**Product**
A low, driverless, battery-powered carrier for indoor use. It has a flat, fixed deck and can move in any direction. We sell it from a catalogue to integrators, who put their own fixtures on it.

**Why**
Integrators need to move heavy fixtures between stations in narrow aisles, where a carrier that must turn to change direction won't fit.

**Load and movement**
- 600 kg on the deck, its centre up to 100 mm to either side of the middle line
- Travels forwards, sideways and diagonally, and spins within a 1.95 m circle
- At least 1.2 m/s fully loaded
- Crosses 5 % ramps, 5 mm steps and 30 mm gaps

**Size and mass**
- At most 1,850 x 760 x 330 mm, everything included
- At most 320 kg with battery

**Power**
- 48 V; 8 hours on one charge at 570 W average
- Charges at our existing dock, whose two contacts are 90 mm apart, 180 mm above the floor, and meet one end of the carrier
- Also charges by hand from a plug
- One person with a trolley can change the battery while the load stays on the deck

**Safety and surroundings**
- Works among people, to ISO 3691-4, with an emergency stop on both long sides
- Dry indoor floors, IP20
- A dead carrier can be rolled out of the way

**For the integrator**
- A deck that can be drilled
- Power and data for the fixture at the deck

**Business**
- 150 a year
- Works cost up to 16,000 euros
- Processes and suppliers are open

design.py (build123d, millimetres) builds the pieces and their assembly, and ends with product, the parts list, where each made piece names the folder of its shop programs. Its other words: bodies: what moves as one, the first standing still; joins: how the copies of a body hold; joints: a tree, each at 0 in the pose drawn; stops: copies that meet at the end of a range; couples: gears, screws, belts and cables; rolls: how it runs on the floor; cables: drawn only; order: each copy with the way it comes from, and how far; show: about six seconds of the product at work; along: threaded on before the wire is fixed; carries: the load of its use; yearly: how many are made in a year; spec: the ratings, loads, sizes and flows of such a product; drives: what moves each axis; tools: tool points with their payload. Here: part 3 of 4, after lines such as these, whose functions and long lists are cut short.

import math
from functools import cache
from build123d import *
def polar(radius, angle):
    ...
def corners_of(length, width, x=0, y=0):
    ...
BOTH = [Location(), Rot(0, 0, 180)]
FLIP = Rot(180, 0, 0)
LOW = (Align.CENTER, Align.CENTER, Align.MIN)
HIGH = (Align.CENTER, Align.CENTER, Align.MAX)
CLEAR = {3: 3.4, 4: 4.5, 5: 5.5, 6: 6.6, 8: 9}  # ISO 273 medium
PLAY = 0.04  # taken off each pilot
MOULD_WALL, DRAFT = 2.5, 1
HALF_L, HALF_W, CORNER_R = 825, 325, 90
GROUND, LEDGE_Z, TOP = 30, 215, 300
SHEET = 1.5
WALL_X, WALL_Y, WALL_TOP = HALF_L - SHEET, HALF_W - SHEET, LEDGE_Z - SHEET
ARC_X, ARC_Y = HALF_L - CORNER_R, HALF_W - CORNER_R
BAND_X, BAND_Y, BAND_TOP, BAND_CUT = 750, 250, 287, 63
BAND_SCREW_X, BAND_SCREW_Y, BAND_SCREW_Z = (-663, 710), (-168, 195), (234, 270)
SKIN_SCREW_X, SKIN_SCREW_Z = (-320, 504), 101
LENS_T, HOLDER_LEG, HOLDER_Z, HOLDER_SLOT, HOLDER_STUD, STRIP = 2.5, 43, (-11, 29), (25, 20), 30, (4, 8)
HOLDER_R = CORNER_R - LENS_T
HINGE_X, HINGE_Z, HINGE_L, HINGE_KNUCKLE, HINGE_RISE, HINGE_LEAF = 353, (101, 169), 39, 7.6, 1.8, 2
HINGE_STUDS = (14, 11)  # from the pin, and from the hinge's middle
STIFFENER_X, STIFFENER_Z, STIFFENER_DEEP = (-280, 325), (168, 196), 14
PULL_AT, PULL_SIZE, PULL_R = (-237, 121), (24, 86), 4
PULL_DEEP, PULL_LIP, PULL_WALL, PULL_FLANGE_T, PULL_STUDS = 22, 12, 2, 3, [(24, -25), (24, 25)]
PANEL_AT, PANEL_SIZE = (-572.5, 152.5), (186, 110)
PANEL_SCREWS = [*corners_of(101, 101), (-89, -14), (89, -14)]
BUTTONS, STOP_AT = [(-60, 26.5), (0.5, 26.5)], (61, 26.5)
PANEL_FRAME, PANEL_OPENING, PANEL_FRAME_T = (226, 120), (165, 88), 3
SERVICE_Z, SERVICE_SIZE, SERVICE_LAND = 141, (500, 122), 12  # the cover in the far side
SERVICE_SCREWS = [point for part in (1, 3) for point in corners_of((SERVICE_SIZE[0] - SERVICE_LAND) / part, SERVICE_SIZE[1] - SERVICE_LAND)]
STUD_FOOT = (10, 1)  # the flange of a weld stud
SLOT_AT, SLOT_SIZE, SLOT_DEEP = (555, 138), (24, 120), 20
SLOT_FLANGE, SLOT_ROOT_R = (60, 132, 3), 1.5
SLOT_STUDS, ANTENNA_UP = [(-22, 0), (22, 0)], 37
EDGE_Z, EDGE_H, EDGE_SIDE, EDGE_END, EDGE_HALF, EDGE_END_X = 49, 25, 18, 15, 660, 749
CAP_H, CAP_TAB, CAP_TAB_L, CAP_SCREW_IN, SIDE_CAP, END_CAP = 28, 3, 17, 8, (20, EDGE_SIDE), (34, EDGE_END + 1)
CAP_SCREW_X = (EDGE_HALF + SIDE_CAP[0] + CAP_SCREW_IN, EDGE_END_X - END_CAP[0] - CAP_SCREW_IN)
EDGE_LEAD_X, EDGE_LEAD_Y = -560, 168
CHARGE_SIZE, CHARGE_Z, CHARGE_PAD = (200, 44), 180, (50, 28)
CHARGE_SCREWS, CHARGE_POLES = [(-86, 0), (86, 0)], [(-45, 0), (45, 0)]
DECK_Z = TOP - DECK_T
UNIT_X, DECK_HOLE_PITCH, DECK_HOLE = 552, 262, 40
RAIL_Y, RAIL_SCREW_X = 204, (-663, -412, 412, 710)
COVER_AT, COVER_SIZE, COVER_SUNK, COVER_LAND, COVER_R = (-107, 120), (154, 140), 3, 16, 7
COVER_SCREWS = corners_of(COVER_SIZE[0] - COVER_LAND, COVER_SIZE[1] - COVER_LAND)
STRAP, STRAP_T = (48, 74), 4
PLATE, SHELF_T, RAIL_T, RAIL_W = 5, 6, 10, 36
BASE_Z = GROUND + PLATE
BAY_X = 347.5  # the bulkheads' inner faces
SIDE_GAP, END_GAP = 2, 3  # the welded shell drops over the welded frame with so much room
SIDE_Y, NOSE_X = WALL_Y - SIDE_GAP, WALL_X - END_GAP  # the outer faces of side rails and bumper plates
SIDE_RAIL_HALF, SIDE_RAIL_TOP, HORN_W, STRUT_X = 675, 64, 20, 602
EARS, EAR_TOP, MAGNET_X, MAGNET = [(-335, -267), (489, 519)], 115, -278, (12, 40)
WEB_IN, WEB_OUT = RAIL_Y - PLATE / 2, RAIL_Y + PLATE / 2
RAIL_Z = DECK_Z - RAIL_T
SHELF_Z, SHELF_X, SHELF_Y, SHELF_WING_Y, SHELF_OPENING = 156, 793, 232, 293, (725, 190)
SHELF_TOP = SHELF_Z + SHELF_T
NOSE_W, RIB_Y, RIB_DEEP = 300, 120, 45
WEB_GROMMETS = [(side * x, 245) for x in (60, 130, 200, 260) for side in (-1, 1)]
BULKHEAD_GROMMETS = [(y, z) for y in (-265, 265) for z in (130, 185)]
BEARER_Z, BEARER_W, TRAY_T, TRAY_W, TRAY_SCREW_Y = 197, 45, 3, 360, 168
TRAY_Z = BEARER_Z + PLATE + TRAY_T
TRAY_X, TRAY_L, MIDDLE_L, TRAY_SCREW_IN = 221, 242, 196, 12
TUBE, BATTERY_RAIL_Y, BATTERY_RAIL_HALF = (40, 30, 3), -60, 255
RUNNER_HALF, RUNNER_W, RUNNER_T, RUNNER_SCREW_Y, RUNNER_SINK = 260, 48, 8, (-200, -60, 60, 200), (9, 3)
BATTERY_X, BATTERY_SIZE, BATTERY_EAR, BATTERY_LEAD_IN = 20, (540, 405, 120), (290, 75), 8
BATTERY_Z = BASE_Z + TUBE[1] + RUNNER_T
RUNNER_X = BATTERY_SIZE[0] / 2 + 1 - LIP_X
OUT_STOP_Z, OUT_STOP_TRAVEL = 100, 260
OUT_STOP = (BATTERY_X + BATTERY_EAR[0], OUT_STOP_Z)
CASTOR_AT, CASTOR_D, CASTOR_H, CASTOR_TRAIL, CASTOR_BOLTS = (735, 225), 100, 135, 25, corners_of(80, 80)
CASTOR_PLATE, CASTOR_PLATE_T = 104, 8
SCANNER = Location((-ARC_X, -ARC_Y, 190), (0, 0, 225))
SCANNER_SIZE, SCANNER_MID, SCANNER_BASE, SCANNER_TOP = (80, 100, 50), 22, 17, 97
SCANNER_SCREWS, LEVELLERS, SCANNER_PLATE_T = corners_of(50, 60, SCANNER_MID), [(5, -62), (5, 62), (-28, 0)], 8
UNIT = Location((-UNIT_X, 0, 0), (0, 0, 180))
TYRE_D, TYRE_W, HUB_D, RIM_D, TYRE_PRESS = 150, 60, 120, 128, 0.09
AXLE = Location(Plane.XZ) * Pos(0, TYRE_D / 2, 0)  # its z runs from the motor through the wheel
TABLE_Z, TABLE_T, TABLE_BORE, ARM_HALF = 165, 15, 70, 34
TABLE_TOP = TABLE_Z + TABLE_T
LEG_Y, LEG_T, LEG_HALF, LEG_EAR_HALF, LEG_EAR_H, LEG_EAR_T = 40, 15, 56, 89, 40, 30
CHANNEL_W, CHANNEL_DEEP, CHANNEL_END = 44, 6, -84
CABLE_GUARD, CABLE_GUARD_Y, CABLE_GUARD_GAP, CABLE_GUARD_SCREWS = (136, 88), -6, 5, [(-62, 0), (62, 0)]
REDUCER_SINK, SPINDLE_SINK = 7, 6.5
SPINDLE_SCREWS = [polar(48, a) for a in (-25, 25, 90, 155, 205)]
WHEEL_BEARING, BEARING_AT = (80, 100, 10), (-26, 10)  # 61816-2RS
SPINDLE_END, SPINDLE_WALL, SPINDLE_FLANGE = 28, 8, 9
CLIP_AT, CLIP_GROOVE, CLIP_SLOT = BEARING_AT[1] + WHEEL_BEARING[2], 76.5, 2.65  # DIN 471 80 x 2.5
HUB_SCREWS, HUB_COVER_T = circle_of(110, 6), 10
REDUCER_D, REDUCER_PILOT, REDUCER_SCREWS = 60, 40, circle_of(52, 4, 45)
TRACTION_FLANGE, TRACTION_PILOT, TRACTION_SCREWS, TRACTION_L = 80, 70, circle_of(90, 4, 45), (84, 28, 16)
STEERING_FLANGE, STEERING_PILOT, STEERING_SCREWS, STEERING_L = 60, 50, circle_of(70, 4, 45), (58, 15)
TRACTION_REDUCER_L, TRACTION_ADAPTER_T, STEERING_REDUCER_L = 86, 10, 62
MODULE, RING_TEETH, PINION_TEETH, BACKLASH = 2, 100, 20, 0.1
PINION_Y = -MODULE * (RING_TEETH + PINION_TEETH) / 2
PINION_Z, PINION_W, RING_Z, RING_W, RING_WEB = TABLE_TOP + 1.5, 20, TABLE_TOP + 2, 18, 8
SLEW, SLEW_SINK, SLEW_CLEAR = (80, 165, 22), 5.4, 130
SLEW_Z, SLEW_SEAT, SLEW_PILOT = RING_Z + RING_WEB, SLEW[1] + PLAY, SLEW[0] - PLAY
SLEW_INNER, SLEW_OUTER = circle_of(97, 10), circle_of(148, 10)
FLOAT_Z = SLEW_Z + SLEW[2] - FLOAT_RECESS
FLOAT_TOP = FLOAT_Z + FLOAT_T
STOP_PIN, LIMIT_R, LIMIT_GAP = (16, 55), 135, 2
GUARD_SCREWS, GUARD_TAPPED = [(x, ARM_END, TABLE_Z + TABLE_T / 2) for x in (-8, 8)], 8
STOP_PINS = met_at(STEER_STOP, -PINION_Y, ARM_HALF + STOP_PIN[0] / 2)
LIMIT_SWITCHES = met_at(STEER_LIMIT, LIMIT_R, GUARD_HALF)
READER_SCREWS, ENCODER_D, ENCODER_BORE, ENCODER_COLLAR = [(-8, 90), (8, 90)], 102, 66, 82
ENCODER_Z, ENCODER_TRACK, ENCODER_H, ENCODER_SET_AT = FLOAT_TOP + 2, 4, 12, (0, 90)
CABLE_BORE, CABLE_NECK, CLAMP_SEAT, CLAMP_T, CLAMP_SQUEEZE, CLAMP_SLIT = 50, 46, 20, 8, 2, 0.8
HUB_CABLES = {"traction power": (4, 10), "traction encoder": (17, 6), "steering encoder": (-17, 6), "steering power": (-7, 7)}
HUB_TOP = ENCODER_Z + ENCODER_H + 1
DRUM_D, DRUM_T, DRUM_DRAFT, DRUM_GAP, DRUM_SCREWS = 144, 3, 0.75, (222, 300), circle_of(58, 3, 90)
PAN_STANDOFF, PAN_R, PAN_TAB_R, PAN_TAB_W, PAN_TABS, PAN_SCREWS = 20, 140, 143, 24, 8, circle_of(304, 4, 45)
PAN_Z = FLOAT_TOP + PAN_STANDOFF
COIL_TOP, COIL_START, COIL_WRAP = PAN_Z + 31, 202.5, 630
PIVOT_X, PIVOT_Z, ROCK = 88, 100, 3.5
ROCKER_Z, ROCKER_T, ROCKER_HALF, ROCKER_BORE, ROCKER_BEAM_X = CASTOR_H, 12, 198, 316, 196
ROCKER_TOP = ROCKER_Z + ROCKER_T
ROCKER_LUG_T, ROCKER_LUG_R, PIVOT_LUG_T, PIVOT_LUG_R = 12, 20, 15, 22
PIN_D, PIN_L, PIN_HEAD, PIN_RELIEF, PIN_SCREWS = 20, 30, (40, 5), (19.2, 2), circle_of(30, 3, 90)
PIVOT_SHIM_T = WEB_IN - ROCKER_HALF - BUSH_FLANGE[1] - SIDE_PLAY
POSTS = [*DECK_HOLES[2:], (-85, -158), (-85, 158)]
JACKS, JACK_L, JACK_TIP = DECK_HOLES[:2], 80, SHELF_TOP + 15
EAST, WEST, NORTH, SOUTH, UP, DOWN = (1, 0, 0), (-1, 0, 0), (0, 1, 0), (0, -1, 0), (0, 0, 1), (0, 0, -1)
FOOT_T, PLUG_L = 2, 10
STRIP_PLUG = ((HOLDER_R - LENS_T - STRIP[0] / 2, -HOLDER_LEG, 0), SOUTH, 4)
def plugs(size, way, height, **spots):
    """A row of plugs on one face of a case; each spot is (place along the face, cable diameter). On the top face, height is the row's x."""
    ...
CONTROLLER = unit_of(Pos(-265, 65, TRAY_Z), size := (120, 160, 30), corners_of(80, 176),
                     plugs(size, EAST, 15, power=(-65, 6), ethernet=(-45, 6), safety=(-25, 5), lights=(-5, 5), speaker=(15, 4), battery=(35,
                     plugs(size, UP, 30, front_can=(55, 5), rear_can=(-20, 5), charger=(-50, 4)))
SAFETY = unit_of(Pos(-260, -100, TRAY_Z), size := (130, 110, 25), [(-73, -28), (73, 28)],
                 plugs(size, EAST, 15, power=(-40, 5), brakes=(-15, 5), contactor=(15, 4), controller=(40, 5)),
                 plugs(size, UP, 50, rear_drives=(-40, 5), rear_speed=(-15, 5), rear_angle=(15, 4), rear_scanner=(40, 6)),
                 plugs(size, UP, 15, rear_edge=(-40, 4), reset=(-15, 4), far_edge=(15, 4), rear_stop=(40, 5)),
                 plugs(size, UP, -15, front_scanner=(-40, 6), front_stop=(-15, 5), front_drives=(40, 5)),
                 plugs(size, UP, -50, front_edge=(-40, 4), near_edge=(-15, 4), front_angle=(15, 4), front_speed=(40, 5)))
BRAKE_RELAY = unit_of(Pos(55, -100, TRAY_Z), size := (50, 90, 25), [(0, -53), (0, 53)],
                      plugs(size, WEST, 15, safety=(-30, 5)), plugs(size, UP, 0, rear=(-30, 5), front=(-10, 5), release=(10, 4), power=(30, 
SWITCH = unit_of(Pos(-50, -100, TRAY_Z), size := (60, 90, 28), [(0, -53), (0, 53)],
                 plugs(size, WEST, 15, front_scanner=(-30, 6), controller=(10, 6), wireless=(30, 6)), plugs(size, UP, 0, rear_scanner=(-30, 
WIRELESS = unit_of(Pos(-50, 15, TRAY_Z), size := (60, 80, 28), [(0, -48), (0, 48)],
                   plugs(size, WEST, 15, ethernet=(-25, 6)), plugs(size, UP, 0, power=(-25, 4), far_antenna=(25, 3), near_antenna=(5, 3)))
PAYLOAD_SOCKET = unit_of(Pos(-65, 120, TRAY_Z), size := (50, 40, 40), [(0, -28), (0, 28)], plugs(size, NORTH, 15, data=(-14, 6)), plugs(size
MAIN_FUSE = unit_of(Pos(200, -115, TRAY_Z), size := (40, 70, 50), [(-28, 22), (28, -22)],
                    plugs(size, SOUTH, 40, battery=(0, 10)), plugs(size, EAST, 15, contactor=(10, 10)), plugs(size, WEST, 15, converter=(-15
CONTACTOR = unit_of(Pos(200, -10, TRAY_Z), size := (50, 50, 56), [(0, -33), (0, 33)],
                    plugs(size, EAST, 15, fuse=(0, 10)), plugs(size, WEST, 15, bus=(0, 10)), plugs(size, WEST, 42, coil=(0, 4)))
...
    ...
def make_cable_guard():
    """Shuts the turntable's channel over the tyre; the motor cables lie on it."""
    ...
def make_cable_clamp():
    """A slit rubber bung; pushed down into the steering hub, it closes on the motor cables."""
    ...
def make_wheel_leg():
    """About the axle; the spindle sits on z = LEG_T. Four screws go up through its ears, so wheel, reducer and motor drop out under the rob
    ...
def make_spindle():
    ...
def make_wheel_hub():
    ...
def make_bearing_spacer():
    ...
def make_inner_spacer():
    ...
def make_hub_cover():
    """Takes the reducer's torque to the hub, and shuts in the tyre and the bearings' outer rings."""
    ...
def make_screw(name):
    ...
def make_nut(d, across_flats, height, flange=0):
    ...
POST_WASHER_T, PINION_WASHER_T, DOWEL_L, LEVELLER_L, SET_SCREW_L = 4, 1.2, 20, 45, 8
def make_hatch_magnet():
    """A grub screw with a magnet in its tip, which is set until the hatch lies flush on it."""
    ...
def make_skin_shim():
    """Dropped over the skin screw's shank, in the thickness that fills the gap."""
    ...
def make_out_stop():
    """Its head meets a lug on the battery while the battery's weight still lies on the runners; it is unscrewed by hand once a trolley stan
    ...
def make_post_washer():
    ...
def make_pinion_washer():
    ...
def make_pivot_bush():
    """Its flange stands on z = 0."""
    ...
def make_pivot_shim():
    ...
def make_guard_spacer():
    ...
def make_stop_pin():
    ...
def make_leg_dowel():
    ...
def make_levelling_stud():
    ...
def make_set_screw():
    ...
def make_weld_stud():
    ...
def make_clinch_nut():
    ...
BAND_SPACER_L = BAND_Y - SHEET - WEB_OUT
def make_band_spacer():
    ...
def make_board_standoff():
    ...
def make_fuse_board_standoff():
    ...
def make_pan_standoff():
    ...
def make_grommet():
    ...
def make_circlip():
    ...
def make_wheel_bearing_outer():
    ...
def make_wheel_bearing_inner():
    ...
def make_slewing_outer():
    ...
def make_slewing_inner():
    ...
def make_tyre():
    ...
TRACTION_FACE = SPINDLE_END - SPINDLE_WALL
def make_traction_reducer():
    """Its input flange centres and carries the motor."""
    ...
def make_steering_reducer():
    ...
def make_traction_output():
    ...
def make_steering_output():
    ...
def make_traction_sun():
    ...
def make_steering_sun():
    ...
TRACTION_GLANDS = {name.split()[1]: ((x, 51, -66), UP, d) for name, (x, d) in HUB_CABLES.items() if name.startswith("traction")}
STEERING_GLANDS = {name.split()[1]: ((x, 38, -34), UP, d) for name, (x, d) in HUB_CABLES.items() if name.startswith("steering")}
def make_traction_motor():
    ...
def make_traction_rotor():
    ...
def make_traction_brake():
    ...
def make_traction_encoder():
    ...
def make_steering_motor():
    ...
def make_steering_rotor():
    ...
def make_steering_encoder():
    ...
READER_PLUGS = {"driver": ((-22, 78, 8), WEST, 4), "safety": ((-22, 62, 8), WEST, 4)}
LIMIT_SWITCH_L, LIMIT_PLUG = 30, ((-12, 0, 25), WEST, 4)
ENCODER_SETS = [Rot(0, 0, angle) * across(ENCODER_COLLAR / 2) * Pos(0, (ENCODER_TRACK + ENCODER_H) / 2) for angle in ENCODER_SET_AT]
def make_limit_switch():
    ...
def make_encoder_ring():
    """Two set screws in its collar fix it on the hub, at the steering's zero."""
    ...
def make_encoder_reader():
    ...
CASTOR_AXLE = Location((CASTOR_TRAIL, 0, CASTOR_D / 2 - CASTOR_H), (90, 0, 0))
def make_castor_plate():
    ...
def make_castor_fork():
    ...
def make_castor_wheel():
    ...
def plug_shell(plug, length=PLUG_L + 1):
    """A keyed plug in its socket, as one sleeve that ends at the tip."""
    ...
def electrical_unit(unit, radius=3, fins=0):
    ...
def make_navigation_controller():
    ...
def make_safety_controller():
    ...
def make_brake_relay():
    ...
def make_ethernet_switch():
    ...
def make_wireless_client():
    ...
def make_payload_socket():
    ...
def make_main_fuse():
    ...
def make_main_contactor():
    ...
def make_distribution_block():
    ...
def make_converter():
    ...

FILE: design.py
def make_charging_contactor():
    return electrical_unit(CHARGE_SWITCH)


# Servo drivers: the base lies on z = 0 against the bulkhead, y is up. All plugs stand in a row on top, open to the hand once the deck is off
TRACTION_DRIVER_AT = BOTH[1] * across(BAY_X + PLATE) * Pos(-DRIVER_Y, DRIVER_Z)
STEERING_DRIVER_AT = BOTH[1] * across(BAY_X + PLATE) * Pos(DRIVER_Y, DRIVER_Z)
TRACTION_PLUGS = plugs((*TRACTION_DRIVER, DRIVER_T), NORTH, DRIVER_T / 2, motor=(-72, 10), encoder=(-53, 6), supply=(-25, 10), brake=(-3, 5), can=(15, 5), torque_off=(33, 5),
                       speed=(51, 5), link=(70, 6))
STEERING_PLUGS = plugs((*STEERING_DRIVER, DRIVER_T), NORTH, DRIVER_T / 2, link=(-66, 6), encoder=(-30, 6), motor=(-10, 7), ring=(8, 4), near_limit=(25, 4), supply=(45, 8),
                       far_limit=(65, 4))


def driver(size, sockets):
    with BuildPart() as case:
        Box(*size, DRIVER_T, align=LOW)
        with Locations((0, 0, DRIVER_T)):
            with GridLocations(10, 0, size[0] // 10 - 1, 1):  # heat sink
                Box(5, size[1], 12, mode=Mode.SUBTRACT)
        with BuildSketch():
            RectangleRounded(size[0] + 24, size[1] - 2, 3)
            with Locations(*driver_screws(size)):
                Circle(CLEAR[4] / 2, mode=Mode.SUBTRACT)
        extrude(amount=3)
        add([plug_shell(plug) for plug in sockets.values()])
    return case.part


def make_traction_driver():
    return driver(TRACTION_DRIVER, TRACTION_PLUGS)


def make_steering_driver():
    return driver(STEERING_DRIVER, STEERING_PLUGS)


# Battery: its front, with plugs, isolator and handles, is at y = 0
BATTERY_AT = Pos(BATTERY_X, -WEB_OUT - 3, BATTERY_Z)
BATTERY_PLUGS = {"plus": ((180, -30.5, 105), UP, 10), "minus": ((240, -30.5, 105), UP, 10), "dock": ((40, -30.5, 105), UP, 10), "hand": ((110, -30.5, 105), UP, 10),
                 "data": ((-80, -20.5, 105), UP, 5), "switch": ((-150, -20.5, 105), UP, 4)}


def make_battery():
    length, depth, height = BATTERY_SIZE
    with BuildPart() as pack:
        Box(length, depth, height, align=(Align.CENTER, Align.MIN, Align.MIN))
        chamfer(pack.edges().group_by(Axis.Y)[-1], BATTERY_LEAD_IN)
        with Locations((length / 2, 3 + OUT_STOP_TRAVEL, OUT_STOP_Z - BATTERY_Z)):  # meets the out stop
            Box(10, 20, 16, align=(Align.MIN, Align.MIN, Align.CENTER))
        with BuildSketch(Plane.XZ):
            with Locations((0, BATTERY_EAR[1])):
                RectangleRounded(2 * BATTERY_EAR[0] + 18, 50, 5)
                with Locations((-BATTERY_EAR[0], 0), (BATTERY_EAR[0], 0)):
                    Circle(6 / 2, mode=Mode.SUBTRACT)
        extrude(amount=-3)
        with BuildSketch(Plane.XY.offset(25)):  # handles
            with Locations((-160, 0), (120, 0)):
                RectangleRounded(130, 76, 16)
                RectangleRounded(110, 56, 8, mode=Mode.SUBTRACT)
        extrude(amount=10)
        with Locations(Plane.XZ * Pos(-20, 60)):  # isolator
            Cylinder(24, 8, align=LOW)
            Box(10, 44, 24, align=LOW)
        for plug in BATTERY_PLUGS.values():
            (x, y, z), _, d = plug
            with Locations((x, 1, z - PLUG_L)):
                Box(d + 12, d / 2 + 6 - y, d + 14, align=(Align.CENTER, Align.MAX, Align.MAX))
            add(plug_shell(plug))
    return pack.part


SPEAKER_PLUG = ((35, 0, -15), EAST, 4)


def make_speaker():
    """It plays to +z."""
    with BuildPart() as speaker:
        with BuildSketch():
            RectangleRounded(62, 62, 5)
            with Locations(*SPEAKER_SCREWS):
                Circle(3.6 / 2, mode=Mode.SUBTRACT)
            Circle(SPEAKER_HOLE / 2 - 1, mode=Mode.SUBTRACT)
        extrude(amount=-FOOT_T)
        revolve(half_section([(0, -12), (20, -16), (56, -1), (60, -1), (60, -4), (48, -19), (45, -19), (45, -33, 1), (0, -33)]), Axis.Z)
        add(plug_shell(SPEAKER_PLUG, 13))
    return speaker.part


SCANNER_PLUGS = {"safety": ((-680, -265, 205), EAST, 6), "ethernet": ((-680, -250, 205), EAST, 6)}  # at the front corner
SCANNER_HEAD = Pos(SCANNER_MID - 2, 0, 0)


def scanner_outline():
    with BuildSketch() as outline:
        with Locations((SCANNER_MID, 0)):
            RectangleRounded(*SCANNER_SIZE[:2], 7)
    return outline.sketch


def make_scanner_base():
    with BuildPart() as base:
        extrude(scanner_outline(), SCANNER_BASE)
        with Locations(*SCANNER_SCREWS):
            Hole(5 / 2, 10)
    return base.part


def make_scanner_housing():
    front = Plane.YZ.offset(SCANNER_MID + SCANNER_SIZE[0] / 2)
    with BuildPart() as housing:
        extrude(Pos(0, 0, SCANNER_BASE) * scanner_outline(), SCANNER_SIZE[2] - SCANNER_BASE)
        chamfer(housing.edges().group_by(Axis.Z)[-1], 4)
        with BuildSketch(front):
            with Locations((0, 29)):
                RectangleRounded(30, 15, 2)
        extrude(amount=-1.5, mode=Mode.SUBTRACT)
        with Locations(front * Pos(-35, 35), front * Pos(-35, 25)):  # keys
            Cylinder(3.5, 1.5, align=LOW)
        with Locations(SCANNER_HEAD * Pos(0, 0, SCANNER_SIZE[2])):
            Cone(35, 32, 4, align=LOW)
        add([SCANNER.inverse() * plug_shell(plug, 26) for plug in SCANNER_PLUGS.values()])
        extrude(scanner_outline(), SCANNER_BASE, mode=Mode.SUBTRACT)
    return housing.part


def make_scanner_window():
    return turned([(0, SCANNER_SIZE[2] + 4), (64, SCANNER_SIZE[2] + 4), (72, 68), (79, 86), (79, 90), (82, 90), (82, SCANNER_TOP, 2), (0, SCANNER_TOP)])


def make_scanner_display():
    with BuildPart() as display:
        with BuildSketch():
            RectangleRounded(29.8, 14.8, 2)
        extrude(amount=1.6)
    return display.part


# Panel fittings: the panel's front lies on z = 0
STOP_TRAVEL, BUTTON_TRAVEL = 4, 1.5
STOP_PLUG, BUTTON_PLUG, CHARGE_SOCKET_PLUG = ((0, 0, -40), DOWN, 5), ((0, 0, -36), DOWN, 4), ((0, 0, -30), DOWN, 10)


def make_stop_body():
    return turned([(18.2, 3), (29.5, 3, 0.8), (29.5, 0), (22, 0), (22, -14), (0, -14), (0, -10 - STOP_TRAVEL / 2), (20, -10 - STOP_TRAVEL / 2), (20, -4), (18.2, -4)])


def make_stop_head():
    with BuildPart() as head:
        revolve(half_section([(0, -8), (19.8, -8), (19.8, -4), (18, -4), (18, 3 + STOP_TRAVEL), (40, 3 + STOP_TRAVEL, 0.8), (40, 16), (0, 16)]), Axis.Z)
        fillet(head.edges().group_by(Axis.Z)[-1], 3.5)
    return head.part


def make_stop_contacts():
    with BuildPart() as contacts:
        with Locations((0, 0, -14)):
            Box(29.5, 29.5, 6, align=HIGH)
            with GridLocations(0, 10, 1, 2):
                Box(38, 9.7, -STOP_PLUG[0][2] - 14, align=HIGH)
            Box(20, 2, -STOP_PLUG[0][2] - 14, align=HIGH)
    return contacts.part


def make_button_body():
    return turned([(22.1, 1.5), (29, 1.5, 0.6), (29, 0), (25, 0), (25, -16), (20, -16), (20, -28), (9, -28), (8, BUTTON_PLUG[0][2]), (0, BUTTON_PLUG[0][2]),
                   (0, -5 - BUTTON_TRAVEL), (23, -5 - BUTTON_TRAVEL), (23, -3), (22.1, -3)])


def make_button_cap():
    return turned([(0, -5), (22.9, -5), (22.9, -3), (22, -3), (22, 1.8, 0.3), (0, 1.8)])


def make_charging_socket():
    """Its two poles and its pilot are sleeves, sunk in the insulator where no finger reaches."""
    with BuildPart() as socket:
        revolve(half_section([(0, 0), (19, 0), (19, -10), (22, -10), (22, 3), (29, 3, 0.6), (29, 0), (25, 0), (25, -16), (22, -16), (16, CHARGE_SOCKET_PLUG[0][2]),
                              (0, CHARGE_SOCKET_PLUG[0][2])]), Axis.Z)
        with Locations((-5, 0), (5, 0)):
            Hole(2.2, 14)
        with Locations((0, 6)):
            Hole(1, 14)
    return socket.part


CHARGE_PLATE_PLUG = ((0, 0, -12), DOWN, 10)


def make_charging_plate():
    with BuildPart() as plate:
        with BuildSketch():
            RectangleRounded(*CHARGE_SIZE, 8)
        extrude(amount=10)
        with Locations(*spots(Location(), CHARGE_POLES, 8)):  # the contacts are moulded in
            Box(*CHARGE_PAD, 2, align=LOW, mode=Mode.SUBTRACT)
            Box(CHARGE_PAD[0] + 4, CHARGE_PAD[1] + 4, 1.5, align=HIGH, mode=Mode.SUBTRACT)
        with Locations(*spots(Location(), CHARGE_SCREWS, 10)):
            CounterBoreHole(CLEAR[5] / 2, 5, 5.5)
        Box(100, 22, -CHARGE_PLATE_PLUG[0][2], align=HIGH)
    return plate.part


def make_charging_contact():
    with BuildPart() as contact:
        Box(*CHARGE_PAD, 4, align=LOW)
        chamfer(contact.edges().group_by(Axis.Z)[-1], 1)
        Box(CHARGE_PAD[0] + 4, CHARGE_PAD[1] + 4, 1.5, align=HIGH)
    return contact.part


# Antenna: the pocket's floor lies on z = 0
ANTENNA_PLUG = ((0, 0, -12), DOWN, 3)


def make_antenna_socket():
    return turned([(0, ANTENNA_PLUG[0][2]), (4.5, ANTENNA_PLUG[0][2]), (4.5, -9), (6, -9), (6, 0), (9, 0), (9, 14, 1), (0, 14)])


def make_antenna_rod():
    return turned([(0, 4.5), (9, 4.5), (10, 14), (8, 88, 1.5), (0, 88)])


def make_light_strip():
    face = HOLDER_R - LENS_T
    with BuildPart() as strip:
        extrude(bent(round_corner(face, HOLDER_LEG), face - STRIP[0], STRIP[0]), STRIP[1] / 2, both=True)
    return strip.part


def edge_section(depth):
    """Hollow rubber profile; x runs out from the skin."""
    with BuildSketch() as section:
        Rectangle(depth, EDGE_H, align=(Align.MIN, Align.CENTER))
        fillet(section.vertices().group_by(Axis.X)[-1], 4)
        with Locations((depth / 2 + 1, 0)):
            RectangleRounded(depth - 8, EDGE_H - 8, 2, mode=Mode.SUBTRACT)
    return section.sketch


SIDE_EDGE_AT = Plane((0, -HALF_W, EDGE_Z), SOUTH, EAST).location
SIDE_EDGE_PLUG, END_EDGE_PLUG = ((-6, 0, EDGE_LEAD_X), WEST, 4), ((6 - HALF_L, EDGE_LEAD_Y, 0), EAST, 4)


def edge_boot(plug):
    """The moulded sleeve that takes an edge's lead through the skin."""
    return Plane(plug[0], z_dir=plug[1]).location * turned(ring(0, 7.8, -7, 0, 0.5))


def make_side_edge():
    with BuildPart() as edge:
        extrude(Plane.XY * edge_section(EDGE_SIDE), EDGE_HALF, both=True)
        add(edge_boot(SIDE_EDGE_PLUG))
    return edge.part


def make_end_edge():
    """Along the front, and round both corners."""
    with BuildPart() as edge:
        extrude(Plane((-HALF_L, -ARC_Y, 0), WEST, NORTH) * edge_section(EDGE_END), 2 * ARC_Y, dir=NORTH)
        for side in (-1, 1):
            revolve(Plane((-HALF_L, side * ARC_Y, 0), WEST, NORTH) * edge_section(EDGE_END), Axis((-ARC_X, side * ARC_Y, 0), (0, 0, -side)), 90)
        split(bisect_by=Plane.YZ.offset(-EDGE_END_X), keep=Keep.BOTTOM)
        add(edge_boot(END_EDGE_PLUG))
    return edge.part


def make_hinge_leaf(side):
    """side -1 lies on the hatch and has the middle knuckle; side 1 lies on the skin and has the pin."""
    third = HINGE_L / 3
    pin = Location((0, 0, HINGE_RISE), (90, 0, 0))
    with BuildPart() as leaf:
        with Locations((side * (HINGE_KNUCKLE / 2 + 10.3), 0, -STUD_FOOT[1])):
            Box(20, HINGE_L, HINGE_LEAF, align=HIGH)
        for y in (0,) if side < 0 else (-third, third):
            with Locations((side * 3, y, -STUD_FOOT[1])):
                Box(6, third - 0.1, HINGE_LEAF, align=HIGH)
            with Locations(Pos(0, y) * pin):
                Cylinder(HINGE_KNUCKLE / 2, third - 0.1)
        with Locations(pin):
            Cylinder(1.5 if side > 0 else 1.55, HINGE_L - 0.1, mode=Mode.ADD if side > 0 else Mode.SUBTRACT)
        with Locations(*[(side * HINGE_STUDS[0], k * HINGE_STUDS[1]) for k in (-1, 1)]):
            Hole(CLEAR[4] / 2)
    return leaf.part


# ---------------------------------------------------------------- places

def both(*places):
    return [turn * place for turn in BOTH for place in places]


def units(*places):
    return both(*[UNIT * place for place in places])


def copies(piece, places):
    return [place * piece for place in places]


HERE = Location()
WEB_AT = Location(Plane.XZ.offset(WEB_IN))
BULKHEAD_AT = across(-BAY_X - PLATE)
BATTERY_RAILS = [Pos(BATTERY_X, BATTERY_RAIL_Y, BASE_Z) * turn * Pos(RUNNER_X, 0) for turn in BOTH[::-1]]
LEG_AT = AXLE * Pos(0, 0, -LEG_Y - LEG_T)
TRACTION_REDUCER_AT = AXLE * Pos(0, 0, TRACTION_FACE)
TRACTION_MOTOR_AT = TRACTION_REDUCER_AT * Pos(0, 0, -TRACTION_REDUCER_L)
PIVOT = Pos(PIVOT_X, 0, PIVOT_Z) * Location(Plane.XZ)
PIVOT_SIDES = [Pos(PIVOT_X, 0, PIVOT_Z) * turn * Location(Plane.XZ) for turn in BOTH]  # z points out to each side
POST_ENDS = [*[place * FLIP for place in spots(HERE, POSTS, ROCKER_Z)], *spots(HERE, POSTS, FLOAT_TOP)]
CABLE_GUARD_Z = TABLE_Z - CABLE_GUARD_GAP - SHEET
STEERING_REDUCER_AT = Pos(0, PINION_Y, TABLE_Z)
STEERING_MOTOR_AT = STEERING_REDUCER_AT * Pos(0, 0, -STEERING_REDUCER_L)
MESH = Rot(0, 0, 180 / PINION_TEETH)
PANEL = near(*PANEL_AT)
PANEL_FRONT = PANEL * Pos(0, 0, SHEET)
BUTTON_PLACES = both(*spots(PANEL_FRONT, BUTTONS))
BUTTONS_AT = {"power": BUTTON_PLACES[0], "reset": BUTTON_PLACES[1], "brake release": BUTTON_PLACES[3]}
STOP_PLACES = both(PANEL_FRONT * Pos(*STOP_AT))
ANTENNA_AT = near(*SLOT_AT) * Pos(0, ANTENNA_UP, -SLOT_DEEP)
HINGES = [near(HINGE_X, z) for z in HINGE_Z]
SERVICE_AT = BOTH[1] * near(0, SERVICE_Z)
SKIN_SCREWS = both(*[near(x, SKIN_SCREW_Z) for x in SKIN_SCREW_X])
CHARGE_AT = across(NOSE_X) * Pos(0, CHARGE_Z)
SPEAKER = Pos(*SPEAKER_AT, BASE_Z) * FLIP
LIGHT_BOARD_TOP, FUSE_BOARD_TOP = Pos(*LIGHT_BOARD_AT, TRAY_Z + STANDOFF + BOARD_T), FUSE_BOARD_AT * Pos(0, 0, FUSE_STANDOFF + BOARD_T)
CASTOR_PLACES = spots(HERE, corners_of(2 * CASTOR_AT[0], 2 * CASTOR_AT[1]), ROCKER_Z)

CAP_PLACES = [near(0, EDGE_Z) * turn * Pos(EDGE_HALF, 0, SHEET) for turn in BOTH]
END_CAP_PLACES = [near(0, EDGE_Z) * turn * Pos(-EDGE_END_X, 0, SHEET) for turn in BOTH]
CAP_SCREW_PLACES = both(*[near(side * x, EDGE_Z) for side in (-1, 1) for x in CAP_SCREW_X])
BAND_SPACERS = spots(WEB_AT, [(x, z) for x in BAND_SCREW_X for z in BAND_SCREW_Z], PLATE)
# each weld stud, with the thickness of what its nut holds: light holders, antenna pockets, hinges on the skin, hinges and pull on the hatch
STUDS = [*[(corner * ear * FLIP, LENS_T) for corner in CORNERS for ear in holder_ears(HOLDER_STUD)],
         *[(place * FLIP, SLOT_FLANGE[2] - STUD_FOOT[1]) for place in both(*spots(near(*SLOT_AT), SLOT_STUDS))],
         *[(hinge * Pos(side * HINGE_STUDS[0], k * HINGE_STUDS[1]) * FLIP, HINGE_LEAF) for side in (1, -1) for hinge in HINGES for k in (-1, 1)],
         *[(place * FLIP, PULL_FLANGE_T - STUD_FOOT[1]) for place in spots(near(*PULL_AT), PULL_STUDS)]]
HATCH_STUDS = 2 * len(HINGES) + len(PULL_STUDS)

if __name__ == "__main__":
    assembly = Compound(children=[
        Pos(0, 0, GROUND) * make_base_plate(),  # Base plate-1
        *copies(make_web(), both(WEB_AT)),  # Web
        *copies(make_bulkhead(), both(BULKHEAD_AT)),  # Bulkhead
        *copies(make_shelf(), both(Pos(0, 0, SHELF_Z))),  # Shelf
        *copies(make_end_plate(), both(across(SHEET - BAND_X))),  # End plate
        *copies(make_bumper_plate(), both(across(-NOSE_X))),  # Bumper plate
        *copies(make_top_rail(), both(Pos(0, -RAIL_Y, RAIL_Z))),  # Top rail
        Pos(0, 0, RAIL_Z) * make_centre_beam(),  # Centre beam-1
        *copies(make_tray_bearer(), both(Pos(0, 0, BEARER_Z))),  # Tray bearer
        *copies(make_battery_rail(), [place * Pos(0, 0, TUBE[1] / 2) for place in BATTERY_RAILS]),  # Battery rail
        *copies(make_pivot_lug(), units(PIVOT * Pos(0, 0, WEB_IN), PIVOT * Pos(0, 0, -WEB_IN - PIVOT_LUG_T))),  # Pivot lug
        *copies(make_side_rail(), both(Location(Plane.XZ.offset(SIDE_Y - PLATE)))),  # Side rail
        *copies(make_rail_strut(), units(*[Pos(STRUT_X - UNIT_X, 0) * turn * across(-PLATE / 2) for turn in BOTH[::-1]])),  # Rail strut
        *copies(make_bumper_rib(), both(*[Pos(PLATE - NOSE_X, y + PLATE / 2) * Location(Plane.XZ) for y in (-RIB_Y, RIB_Y)])),  # Bumper rib
        near(MAGNET_X, SKIN_SCREW_Z) * FLIP * make_hatch_magnet(),  # Hatch magnet-1
        near(MAGNET_X, SKIN_SCREW_Z) * FLIP * Pos(0, 0, SIDE_GAP + PLATE) * make_nut(MAGNET[0], 18, 6),  # Magnet lock nut-1
        *copies(make_grommet(), both(*spots(WEB_AT, WEB_GROMMETS), *spots(BULKHEAD_AT, BULKHEAD_GROMMETS))),  # Grommet
        *copies(make_runner(), [place * Pos(0, 0, TUBE[1]) for place in BATTERY_RAILS]),  # Runner
        *copies(make_screw("Runner screw"), [place * Pos(0, y, TUBE[1] + RUNNER_T - RUNNER_SINK[1]) for place in BATTERY_RAILS for y in RUNNER_SCREW_Y]),  # Runner screw

        *copies(make_castor_plate(), CASTOR_PLACES),  # Castor plate
        *copies(make_castor_fork(), CASTOR_PLACES),  # Castor fork
        *copies(make_castor_wheel(), [place * CASTOR_AXLE * side for place in CASTOR_PLACES for side in (HERE, FLIP)]),  # Castor wheel
        *copies(make_screw("Castor bolt"), [bolt * FLIP for place in CASTOR_PLACES for bolt in spots(place, CASTOR_BOLTS, -CASTOR_PLATE_T)]),  # Castor bolt

        *copies(make_rocker(), units(Pos(0, 0, ROCKER_Z))),  # Rocker
        *copies(make_rocker_lug(), units(PIVOT * Pos(0, 0, ROCKER_HALF - ROCKER_LUG_T), PIVOT * Pos(0, 0, -ROCKER_HALF))),  # Rocker lug
        *copies(make_pivot_bush(), units(*[side * Pos(0, 0, ROCKER_HALF) for side in PIVOT_SIDES])),  # Pivot bush
        *copies(make_pivot_shim(), units(*[side * Pos(0, 0, WEB_IN - PIVOT_SHIM_T) for side in PIVOT_SIDES])),  # Pivot shim
        *copies(make_pivot_pin(), units(*[side * Pos(0, 0, WEB_IN + PIVOT_LUG_T) for side in PIVOT_SIDES])),  # Pivot pin
        *copies(make_screw("Pin screw"), units(*[place for side in PIVOT_SIDES for place in spots(side, PIN_SCREWS, WEB_IN + PIVOT_LUG_T + PIN_HEAD[1])])),  # Pin screw
        *copies(make_rocker_post(), units(*spots(HERE, POSTS, ROCKER_TOP))),  # Rocker post
        *copies(make_post_washer(), units(*POST_ENDS)),  # Post washer
        *copies(make_screw("Post screw"), units(*[place * Pos(0, 0, POST_WASHER_T) for place in POST_ENDS])),  # Post screw

        *copies(make_floating_plate(), units(Pos(0, 0, FLOAT_Z))),  # Floating plate
        *copies(make_screw("Jack screw"), units(*spots(HERE, JACKS, JACK_TIP + JACK_L))),  # Jack screw
        *copies(make_pan_standoff(), units(*spots(HERE, PAN_SCREWS, FLOAT_TOP))),  # Pan standoff
        *copies(make_cable_pan(), units(Pos(0, 0, PAN_Z))),  # Cable pan
        *copies(make_screw("Pan screw"), units(*spots(HERE, PAN_SCREWS, PAN_Z + SHEET))),  # Pan screw
        *copies(make_stop_pin(), units(*spots(HERE, STOP_PINS, FLOAT_TOP - STOP_PIN[1]))),  # Stop pin
        *copies(make_ring_gear(), units(Pos(0, 0, RING_Z))),  # Ring gear
        *copies(make_slewing_outer(), units(Pos(0, 0, SLEW_Z))),  # Slewing outer ring
        *copies(make_screw("Outer ring screw"), units(*spots(HERE, SLEW_OUTER, FLOAT_TOP))),  # Outer ring screw
        *copies(make_encoder_reader(), units(Pos(0, 0, FLOAT_TOP))),  # Encoder reader
        *copies(make_screw("Reader screw"), units(*spots(HERE, READER_SCREWS, FLOAT_TOP + 12))),  # Reader screw
        *copies(make_limit_switch(), units(*spots(HERE, LIMIT_SWITCHES, FLOAT_Z))),  # Limit switch
        *copies(make_nut(8, 13, 4), units(*spots(HERE, LIMIT_SWITCHES, FLOAT_TOP))),  # Limit switch nut

        *copies(make_slewing_inner(), units(Pos(0, 0, SLEW_Z))),  # Slewing inner ring
        *copies(make_screw("Inner ring screw"), units(*spots(HERE, SLEW_INNER, SLEW_Z + SLEW[2] - SLEW_SINK))),  # Inner ring screw
        *copies(make_steering_hub(), units(Pos(0, 0, TABLE_TOP))),  # Steering hub
        *copies(make_encoder_ring(), units(Pos(0, 0, ENCODER_Z))),  # Encoder ring
        *copies(make_set_screw(), units(*[Pos(0, 0, ENCODER_Z) * place * Pos(0, 0, -PLAY / 2) for place in ENCODER_SETS])),  # Encoder set screw
        *copies(make_cable_clamp(), units(Pos(0, 0, TABLE_TOP + CLAMP_SEAT))),  # Cable clamp
        *copies(make_cable_drum(), units(Pos(0, 0, HUB_TOP))),  # Cable drum
        *copies(make_screw("Drum screw"), units(*spots(HERE, DRUM_SCREWS, HUB_TOP + DRUM_T))),  # Drum screw
        *copies(make_turntable(), units(Pos(0, 0, TABLE_Z))),  # Turntable
        *copies(make_cable_guard(), units(Pos(0, 0, CABLE_GUARD_Z))),  # Cable guard
        *copies(make_guard_spacer(), units(*spots(HERE, CABLE_GUARD_SCREWS, TABLE_Z - CABLE_GUARD_GAP))),  # Guard spacer
        *copies(make_screw("Cable guard screw"), units(*[place * FLIP for place in spots(HERE, CABLE_GUARD_SCREWS, CABLE_GUARD_Z)])),  # Cable guard screw
        *copies(make_steering_reducer(), units(STEERING_REDUCER_AT)),  # Steering reducer
        *copies(make_screw("Steering reducer screw"), units(*spots(HERE, TABLE_REDUCER_SCREWS, TABLE_TOP - REDUCER_SINK))),  # Steering reducer screw
        *copies(make_steering_output(), units(STEERING_REDUCER_AT * MESH)),  # Steering reducer output
        *copies(make_steering_sun(), units(STEERING_REDUCER_AT)),  # Steering reducer sun
        *copies(make_steering_motor(), units(STEERING_MOTOR_AT)),  # Steering motor
        *copies(make_steering_rotor(), units(STEERING_MOTOR_AT)),  # Steering rotor
        *copies(make_steering_encoder(), units(STEERING_MOTOR_AT)),  # Steering motor encoder
        *copies(make_screw("Steering motor screw"), units(*[place * FLIP for place in spots(STEERING_MOTOR_AT, STEERING_SCREWS, -6)])),  # Steering motor screw
        *copies(make_pinion(), units(Pos(0, PINION_Y, PINION_Z) * MESH)),  # Pinion
        *copies(make_pinion_washer(), units(Pos(0, PINION_Y, PINION_Z + PINION_W))),  # Pinion washer
        *copies(make_screw("Pinion screw"), units(Pos(0, PINION_Y, PINION_Z + PINION_W + PINION_WASHER_T))),  # Pinion screw
        *copies(make_pinion_guard(), units(HERE)),  # Pinion guard
        *copies(make_screw("Guard screw"), units(*[Location(at, (90, 0, 0)) * Pos(0, 0, SHEET) for at in GUARD_SCREWS])),  # Guard screw

        *copies(make_wheel_leg(), units(LEG_AT)),  # Wheel leg
        *copies(make_leg_dowel(), units(*spots(HERE, TABLE_DOWELS, TABLE_Z - DOWEL_L / 2))),  # Leg dowel
        *copies(make_screw("Leg screw"), units(*[place * FLIP for place in spots(HERE, TABLE_LEG_SCREWS, TABLE_Z - LEG_EAR_H)])),  # Leg screw
        *copies(make_traction_motor(), units(TRACTION_MOTOR_AT)),  # Traction motor
        *copies(make_traction_rotor(), units(TRACTION_MOTOR_AT)),  # Traction rotor
        *copies(make_traction_brake(), units(TRACTION_MOTOR_AT)),  # Traction brake
        *copies(make_traction_encoder(), units(TRACTION_MOTOR_AT)),  # Traction motor encoder
        *copies(make_screw("Traction motor screw"), units(*[place * FLIP for place in spots(TRACTION_MOTOR_AT, TRACTION_SCREWS, -8)])),  # Traction motor screw
        *copies(make_spindle(), units(AXLE)),  # Spindle
        *copies(make_screw("Spindle screw"), units(*[place * FLIP for place in spots(LEG_AT, SPINDLE_SCREWS, SPINDLE_SINK)])),  # Spindle screw
        *copies(make_traction_reducer(), units(TRACTION_REDUCER_AT)),  # Traction reducer
        *copies(make_traction_output(), units(TRACTION_REDUCER_AT)),  # Traction reducer output
        *copies(make_traction_sun(), units(TRACTION_REDUCER_AT)),  # Traction reducer sun
        *copies(make_screw("Reducer screw"), units(*spots(AXLE, REDUCER_SCREWS, SPINDLE_END))),  # Reducer screw
        *copies(make_wheel_bearing_inner(), units(*[AXLE * Pos(0, 0, z) for z in BEARING_AT])),  # Wheel bearing inner ring
        *copies(make_wheel_bearing_outer(), units(*[AXLE * Pos(0, 0, z) for z in BEARING_AT])),  # Wheel bearing outer ring
        *copies(make_circlip(), units(AXLE * Pos(0, 0, CLIP_AT))),  # Circlip
        *copies(make_bearing_spacer(), units(AXLE)),  # Bearing spacer
        *copies(make_inner_spacer(), units(AXLE)),  # Inner spacer
        *copies(make_wheel_hub(), units(AXLE)),  # Wheel hub
        *copies(make_tyre(), units(AXLE)),  # Tyre
        *copies(make_hub_cover(), units(AXLE)),  # Hub cover
        *copies(make_screw("Hub screw"), units(*spots(AXLE, HUB_SCREWS, TYRE_W / 2 + HUB_COVER_T))),  # Hub screw

        *copies(make_traction_driver(), both(TRACTION_DRIVER_AT)),  # Traction driver
        *copies(make_steering_driver(), both(STEERING_DRIVER_AT)),  # Steering driver
        *copies(make_screw("Driver screw"), both(*spots(TRACTION_DRIVER_AT, driver_screws(TRACTION_DRIVER), 3), *spots(STEERING_DRIVER_AT, driver_screws(STEERING_DRIVER), 3))),  # Driver screw
        Pos(-TRAY_X, 0, TRAY_Z - TRAY_T) * make_control_tray(),  # Control tray-1
        Pos(0, 0, TRAY_Z - TRAY_T) * make_network_tray(),  # Network tray-1
        Pos(TRAY_X, 0, TRAY_Z - TRAY_T) * make_power_tray(),  # Power tray-1
        *copies(make_screw("Tray screw"), [place for x, length, _ in TRAYS.values() for place in spots(Pos(x, 0), tray_screws(length), TRAY_Z)]),  # Tray screw
        CONTROLLER["place"] * make_navigation_controller(),  # Navigation controller-1
        SAFETY["place"] * make_safety_controller(),  # Safety controller-1
        SWITCH["place"] * make_ethernet_switch(),  # Ethernet switch-1
        WIRELESS["place"] * make_wireless_client(),  # Wireless client-1
        PAYLOAD_SOCKET["place"] * make_payload_socket(),  # Payload socket-1
        BRAKE_RELAY["place"] * make_brake_relay(),  # Brake relay-1
        MAIN_FUSE["place"] * make_main_fuse(),  # Main fuse-1
        CONTACTOR["place"] * make_main_contactor(),  # Main contactor-1
        BUS_BLOCK["place"] * make_distribution_block(),  # Distribution block-1
        CONVERTER["place"] * make_converter(),  # Converter-1
        CHARGE_SWITCH["place"] * make_charging_contactor(),  # Charging contactor-1
        *copies(make_screw("Unit screw"), unit_screws([unit for _, _, on in TRAYS.values() for unit in on] + [CONVERTER, CHARGE_SWITCH])),  # Unit screw
        *copies(make_board_standoff(), spots(HERE, BOARD_POSTS, TRAY_Z)),  # Board standoff
        *copies(make_fuse_board_standoff(), spots(FUSE_BOARD_AT, FUSE_BOARD_SCREWS)),  # Fuse board standoff
        FUSE_BOARD_TOP * Pos(0, 0, -BOARD_T) * make_fuse_board(),  # Fuse board-1
        LIGHT_BOARD_TOP * Pos(0, 0, -BOARD_T) * make_light_board(),  # Light board-1
        *copies(make_screw("Board screw"), spots(LIGHT_BOARD_TOP, LIGHT_BOARD_SCREWS) + spots(FUSE_BOARD_TOP, FUSE_BOARD_SCREWS)),  # Board screw
        SPEAKER * make_speaker(),  # Speaker-1
        *copies(make_screw("Speaker screw"), spots(Pos(*SPEAKER_AT), SPEAKER_SCREWS, BASE_Z + FOOT_T)),  # Speaker screw
        BATTERY_AT * make_battery(),  # Battery-1
        *copies(make_screw("Battery screw"), [BATTERY_AT * Location(Plane.XZ) * Pos(side * BATTERY_EAR[0], BATTERY_EAR[1]) for side in (-1, 1)]),  # Battery screw
        WEB_AT * Pos(*OUT_STOP, PLATE) * make_out_stop(),  # Out stop-1

        *copies(make_levelling_stud(), both(*spots(SCANNER, LEVELLERS, SHELF_Z + 0.5 + LEVELLER_L - SCANNER.position.Z))),  # Levelling stud
        *copies(make_nut(6, 10, 5.2), both(*spots(SCANNER, LEVELLERS, SHELF_TOP - SCANNER.position.Z))),  # Stud lock nut
        *copies(make_nut(6, 10, 5.2), both(*[place * FLIP for place in spots(SCANNER, LEVELLERS, -SCANNER_PLATE_T)])),  # Lower levelling nut
        *copies(make_nut(6, 10, 5.2), both(*spots(SCANNER, LEVELLERS))),  # Upper levelling nut
        *copies(make_scanner_plate(), both(SCANNER * Pos(0, 0, -SCANNER_PLATE_T))),  # Scanner plate
        *copies(make_screw("Scanner screw"), both(*[place * FLIP for place in spots(SCANNER, SCANNER_SCREWS, -SCANNER_PLATE_T)])),  # Scanner screw
        *copies(make_scanner_base(), both(SCANNER)),  # Scanner base
        *copies(make_scanner_housing(), both(SCANNER)),  # Scanner housing
        *copies(make_scanner_window(), both(SCANNER * SCANNER_HEAD)),  # Scanner window
        *copies(make_scanner_display(), both(SCANNER * across(SCANNER_MID + SCANNER_SIZE[0] / 2 - 1.5) * Pos(0, 29))),  # Scanner display

        HERE * make_front_skin(),  # Front skin-1
        BOTH[1] * make_rear_skin(),  # Rear skin-1
        *copies(make_ledge(), both(Pos(0, 0, WALL_TOP))),  # Ledge
        *copies(make_skin_shim(), [place * Pos(0, 0, -SIDE_GAP) for place in SKIN_SCREWS]),  # Skin shim
        *copies(make_screw("Skin screw"), [place * Pos(0, 0, SHEET) for place in SKIN_SCREWS]),  # Skin screw
        SERVICE_AT * Pos(0, 0, -PANEL_FRAME_T) * make_service_frame(),  # Service frame-1
        SERVICE_AT * make_service_cover(),  # Service cover-1
        *copies(make_screw("Service screw"), spots(SERVICE_AT, SERVICE_SCREWS, SHEET)),  # Service screw
        *copies(make_weld_stud(), [place for place, _ in STUDS]),  # Weld stud
        *copies(make_nut(4, 7, 4.65, flange=10), [place * Pos(0, 0, STUD_FOOT[1] + grip) for place, grip in STUDS]),  # Flange nut
        *copies(make_light_holder(), CORNERS),  # Light holder
        *copies(make_light_strip(), CORNERS),  # Light strip
        *copies(make_diffuser(), CORNERS),  # Diffuser
        *copies(make_antenna_pocket(), both(near(*SLOT_AT))),  # Antenna pocket
        *copies(make_antenna_socket(), both(ANTENNA_AT)),  # Antenna socket
        *copies(make_antenna_rod(), both(ANTENNA_AT * Location((0, 0, 9), (90, 0, 0)))),  # Antenna rod
        *copies(make_nut(6, 10, 3.2), both(ANTENNA_AT * Pos(0, 0, -MOULD_WALL) * FLIP)),  # Antenna nut
        near(0, 0) * make_hatch(),  # Hatch-1
        near(*PULL_AT) * make_pull_cup(),  # Pull cup-1
        Plane((STIFFENER_X[0], -WALL_Y, STIFFENER_Z[1]), DOWN, EAST).location * make_hatch_stiffener(),  # Hatch stiffener-1
        *copies(make_hinge_leaf(1), HINGES),  # Hinge fixed leaf
        *copies(make_hinge_leaf(-1), HINGES),  # Hinge moving leaf

        *copies(make_panel_frame(), both(PANEL * Pos(0, 0, -PANEL_FRAME_T))),  # Panel frame
        *copies(make_control_panel(), both(PANEL)),  # Control panel
        *copies(make_screw("Panel screw"), both(*spots(PANEL_FRONT, PANEL_SCREWS))),  # Panel screw
        *copies(make_stop_body(), STOP_PLACES),  # Stop button body
        *copies(make_stop_head(), STOP_PLACES),  # Stop button head
        *copies(make_nut(22, 27, 6), [place * Pos(0, 0, -SHEET) * FLIP for place in STOP_PLACES]),  # Stop button nut
        *copies(make_stop_contacts(), STOP_PLACES),  # Stop button contacts
        BUTTON_PLACES[0] * make_button_body(),  # Power button body-1
        BUTTON_PLACES[0] * make_button_cap(),  # Power button cap-1
        *copies(make_button_body(), BUTTON_PLACES[1::2]),  # Push button body
        *copies(make_button_cap(), BUTTON_PLACES[1::2]),  # Push button cap
        BUTTON_PLACES[2] * make_charging_socket(),  # Charging socket-1
        *copies(make_nut(25, 30, 4), [place * Pos(0, 0, -SHEET) * FLIP for place in BUTTON_PLACES]),  # Panel nut
        CHARGE_AT * make_charging_plate(),  # Charging plate-1
        *copies(make_charging_contact(), spots(CHARGE_AT, CHARGE_POLES, 8)),  # Charging contact
        *copies(make_screw("Charging plate screw"), spots(CHARGE_AT, CHARGE_SCREWS, 4.5)),  # Charging plate screw

        *copies(make_side_edge(), both(SIDE_EDGE_AT)),  # Side edge
        *copies(make_end_edge(), both(Pos(0, 0, EDGE_Z))),  # End edge
        *copies(make_side_cap(), both(*CAP_PLACES)),  # Side cap
        *copies(make_end_cap(), both(*END_CAP_PLACES)),  # End cap
        *copies(make_clinch_nut(), [place * FLIP for place in CAP_SCREW_PLACES]),  # Clinch nut
        *copies(make_screw("Cap screw"), [place * Pos(0, 0, SHEET + CAP_TAB) for place in CAP_SCREW_PLACES]),  # Cap screw

        *copies(make_band_spacer(), both(*BAND_SPACERS)),  # Band spacer
        *copies(make_band(), both(HERE)),  # Band
        *copies(make_screw("Band screw"), both(*[place * Pos(0, 0, BAND_SPACER_L + SHEET) for place in BAND_SPACERS],
                                               *[across(-BAND_X) * Pos(y, z) * FLIP for y in BAND_SCREW_Y for z in BAND_SCREW_Z])),  # Band screw
        Pos(0, 0, DECK_Z) * make_front_deck(),  # Front deck-1
        BOTH[1] * Pos(0, 0, DECK_Z) * make_rear_deck(),  # Rear deck-1
        *copies(make_screw("Deck screw"), both(*spots(HERE, DECK_SCREWS, TOP))),  # Deck screw
        *copies(make_screw("Centre screw"), both(*spots(HERE, CENTRE_SCREWS, TOP))),  # Centre screw

        *copies(make_seam_strap(), [Pos(0, side * STRAP_Y, DECK_Z - STRAP_T) for side in (-1, 1)]),  # Seam strap
        *copies(make_screw("Seam screw"), spots(BOTH[1], SEAM_SCREWS, TOP)),  # Seam screw
        Pos(*COVER_AT, TOP - COVER_SUNK - SHEET) * make_deck_cover(),  # Deck cover-1
        *copies(make_screw("Cover screw"), spots(Pos(*COVER_AT), COVER_SCREWS, TOP - COVER_SUNK)),  # Cover screw
    ])


# ---------------------------------------------------------------- cables

ENDS = ("front", "rear")
BEND = 3.3  # least bend radius, in diameters


def xyz(vector):
    return [round(value, 3) + 0 for value in vector]


def point(place, local=(0, 0, 0)):
    return xyz((place * Pos(*local)).position)


def way(place, local=UP):
    return xyz(Vector(point(place, local)) - Vector(point(place)))


def lead(place, plug, length, body="frame"):
    """A plug's tip, and the first corner, so far straight out of it."""
    tip, out, _ = plug
    return [(body, point(place, tip)), (body, point(place, Vector(tip) + Vector(out) * length))]


def cable(d, colour, corners):
    """Straight from corner to corner, each on its body, and rounded at every one."""
    points = [Vector(at) for _, at in corners]
    ways = [(b - a).normalized() for a, b in zip(points, points[1:])]
    through = [(corners[0][0], points[0], ways[0])]
    for (body, _), at, before, after in zip(corners[1:], points[1:], ways, ways[1:]):
        reach = BEND * d * math.tan(math.radians(before.get_angle(after)) / 2)
        if reach > 0.01:
            through += [(body, at - before * reach, before), (body, at + after * reach, after)]
    between = [step for step, last in zip(through[1:], through) if min((step[1] - other).length for other in (last[1], points[-1])) > 1]
    through = [through[0], *between, (corners[-1][0], points[-1], ways[-1])]
    return {"d": d, "finish": f"{colour} rubber", "through": [[body, xyz(at), xyz(heading)] for body, at, heading in through]}


IN_CHANNEL, GLAND_STRAIGHT = TABLE_Z + CHANNEL_DEEP - 5.5, 17
HUB_EXIT = BEND * max(d for _, d in HUB_CABLES.values())
COIL_R = (DRUM_D / 2 + 5.5, PAN_TAB_R - 5.5)
# from the coil's end to each driver: corners in plan, with their height over the coil
ROUND_PAN = [(-25, -160, 0), (-100, -128, 0), (-158, -55, 0)]
TAILS = {"traction power": [(-42, -167, 0), (-135, -167, 26)], "traction encoder": [(2, -148, 0), (-95, -148, 0), (-150, -148, 5)], "steering encoder": ROUND_PAN, "steering power": ROUND_PAN}
# each sensor's lead: how far straight out of its plug, its corners on the rocker, and where it has risen to the drivers
SENSOR_LEADS = {"ring": (106, []), "near_limit": (12, []), "far_limit": (14, [(30, 112), (-70, 125), (-140, 160)])}
SENSOR_RISE = (-157, 257)


def coil(t, z):
    """So far along the coil, from 0 at the drum to 1 at the pan's tab."""
    return Vector(*polar(COIL_R[0] + (COIL_R[1] - COIL_R[0]) * t ** 1.2, COIL_START - COIL_WRAP * t), z)


def drive_cables(k):
    """The motor cables run in the turntable's channel and up the hub, all of which turns with them. Laced into a band on edge, they then lie in 1.15 m of coil,
    which goes from 1.4 to 2.1 turns over the steering range, never under 77 radius; its points are given as they lie at zero"""
    unit, carrier, rocker = BOTH[k] * UNIT, f"{ENDS[k]} carrier", f"{ENDS[k]} rocker"
    traction, steering = BOTH[k] * TRACTION_DRIVER_AT, BOTH[k] * STEERING_DRIVER_AT
    on = lambda body, *at: (body, point(unit, at))
    over = lambda driver_at, socket, z: lead(driver_at, socket, z - point(driver_at, socket[0])[2])[::-1]
    ends = {"traction": (TRACTION_MOTOR_AT, TRACTION_GLANDS, traction, TRACTION_PLUGS), "steering": (STEERING_MOTOR_AT, STEERING_GLANDS, steering, STEERING_PLUGS)}
    out, stacked = [], PAN_Z + SHEET
    for name, (x, d) in HUB_CABLES.items():
        (motor, glands, driver_at, sockets), kind = ends[name.split()[0]], name.split()[1]
        colour, z, stacked = "orange" if kind == "power" else "green", stacked + d / 2, stacked + d
        _, y, rise = Vector(0, 0, IN_CHANNEL) - Vector(point(motor, glands[kind][0]))
        if motor is STEERING_MOTOR_AT:
            rising = lead(unit * motor, glands[kind], rise, carrier)
        else:  # the traction motor's glands point along the axle, so its cables climb at 45 degrees
            rising = lead(unit * motor, glands[kind], GLAND_STRAIGHT, carrier) + [on(carrier, x, -y - GLAND_STRAIGHT - rise, IN_CHANNEL)]
        run = cable(d, colour, rising + [on(carrier, x, 0, IN_CHANNEL), on(carrier, x, 0, z), on(carrier, x, -HUB_EXIT, z)])
        radius = (COIL_R[0] ** 2 - x ** 2 - HUB_EXIT ** 2) / (2 * (COIL_R[0] - x))  # the arc from the hub onto the drum
        run["through"] += [[*on(carrier, *(Vector(x - radius, -HUB_EXIT, z) + polar(radius, angle))), way(unit, (*polar(1, angle - 90), 0))] for angle in (-60, -120)]
        steps = COIL_WRAP // 45
        run["through"] += [[*on(rocker if n else carrier, *coil(n / steps, z)), way(unit, (coil((n + 0.01) / steps, z) - coil(n / steps, z)).normalized())] for n in range(steps)]
        tail = [on(rocker, *coil(1, z))] + [on("frame" if n else rocker, u, v, z + up) for n, (u, v, up) in enumerate(TAILS[name])]
        run["through"] += cable(d, colour, tail + over(driver_at, sockets["motor" if kind == "power" else kind], z + TAILS[name][-1][2]))["through"]
        out.append(run)
    sensors = {"ring": (Pos(0, 0, FLOAT_TOP), READER_PLUGS["driver"]), **{name: (Pos(*at, FLOAT_Z), LIMIT_PLUG) for name, at in zip(("far_limit", "near_limit"), LIMIT_SWITCHES)}}
    for name, (place, plug) in sensors.items():
        (length, corners), socket = SENSOR_LEADS[name], STEERING_PLUGS[name]
        under_pan = lead(unit * place, plug, length, rocker) + [on(rocker, *at, point(place, plug[0])[2]) for at in corners]
        risen = on("frame", SENSOR_RISE[0], DRIVER_Y + socket[0][0], SENSOR_RISE[1])
        out += [cable(4, "green" if name == "ring" else "grey", under_pan + [risen] + over(steering, socket, SENSOR_RISE[1]))]
    return out + [cable(6, "violet", lead(traction, TRACTION_PLUGS["link"], 20) + lead(steering, STEERING_PLUGS["link"], 20)[::-1])]


SOCKETS = {f"{name} {socket}": (unit["place"], plug) for name, unit in (
    ("controller", CONTROLLER), ("safety", SAFETY), ("switch", SWITCH), ("wireless", WIRELESS), ("payload", PAYLOAD_SOCKET), ("fuse", MAIN_FUSE), ("contactor", CONTACTOR),
    ("bus", BUS_BLOCK), ("brakes", BRAKE_RELAY), ("converter", CONVERTER), ("charging", CHARGE_SWITCH), ("battery", {"place": BATTERY_AT, "plugs": BATTERY_PLUGS})) for socket, plug in unit["plugs"].items()}
SOCKETS |= {"fuse board input": (FUSE_BOARD_TOP, ((*FUSE_BOARD_IN, INLET_H), UP, 7))}
SOCKETS |= {f"fuse board {name}": (FUSE_BOARD_TOP, ((*spot, POWER_HEADER_H), UP, 5)) for name, spot in FUSE_BOARD_OUT.items()}
SOCKETS |= {f"light board {name}": (LIGHT_BOARD_TOP, ((*spot, SIGNAL_HEADER_H), UP, 4))
            for name, spot in (("input", LIGHT_BOARD_IN), ("control", LIGHT_BOARD_CONTROL), *enumerate(LIGHT_BOARD_OUT, 1))}
SOCKETS |= {f"light {k}": (corner, STRIP_PLUG) for k, corner in enumerate(CORNERS, 1)}
SOCKETS |= {"speaker": (SPEAKER, SPEAKER_PLUG), "charging pad": (CHARGE_AT, CHARGE_PLATE_PLUG), "hand charger": (BUTTON_PLACES[2], CHARGE_SOCKET_PLUG)}
SOCKETS |= {f"{name} button": (place, BUTTON_PLUG) for name, place in BUTTONS_AT.items()}
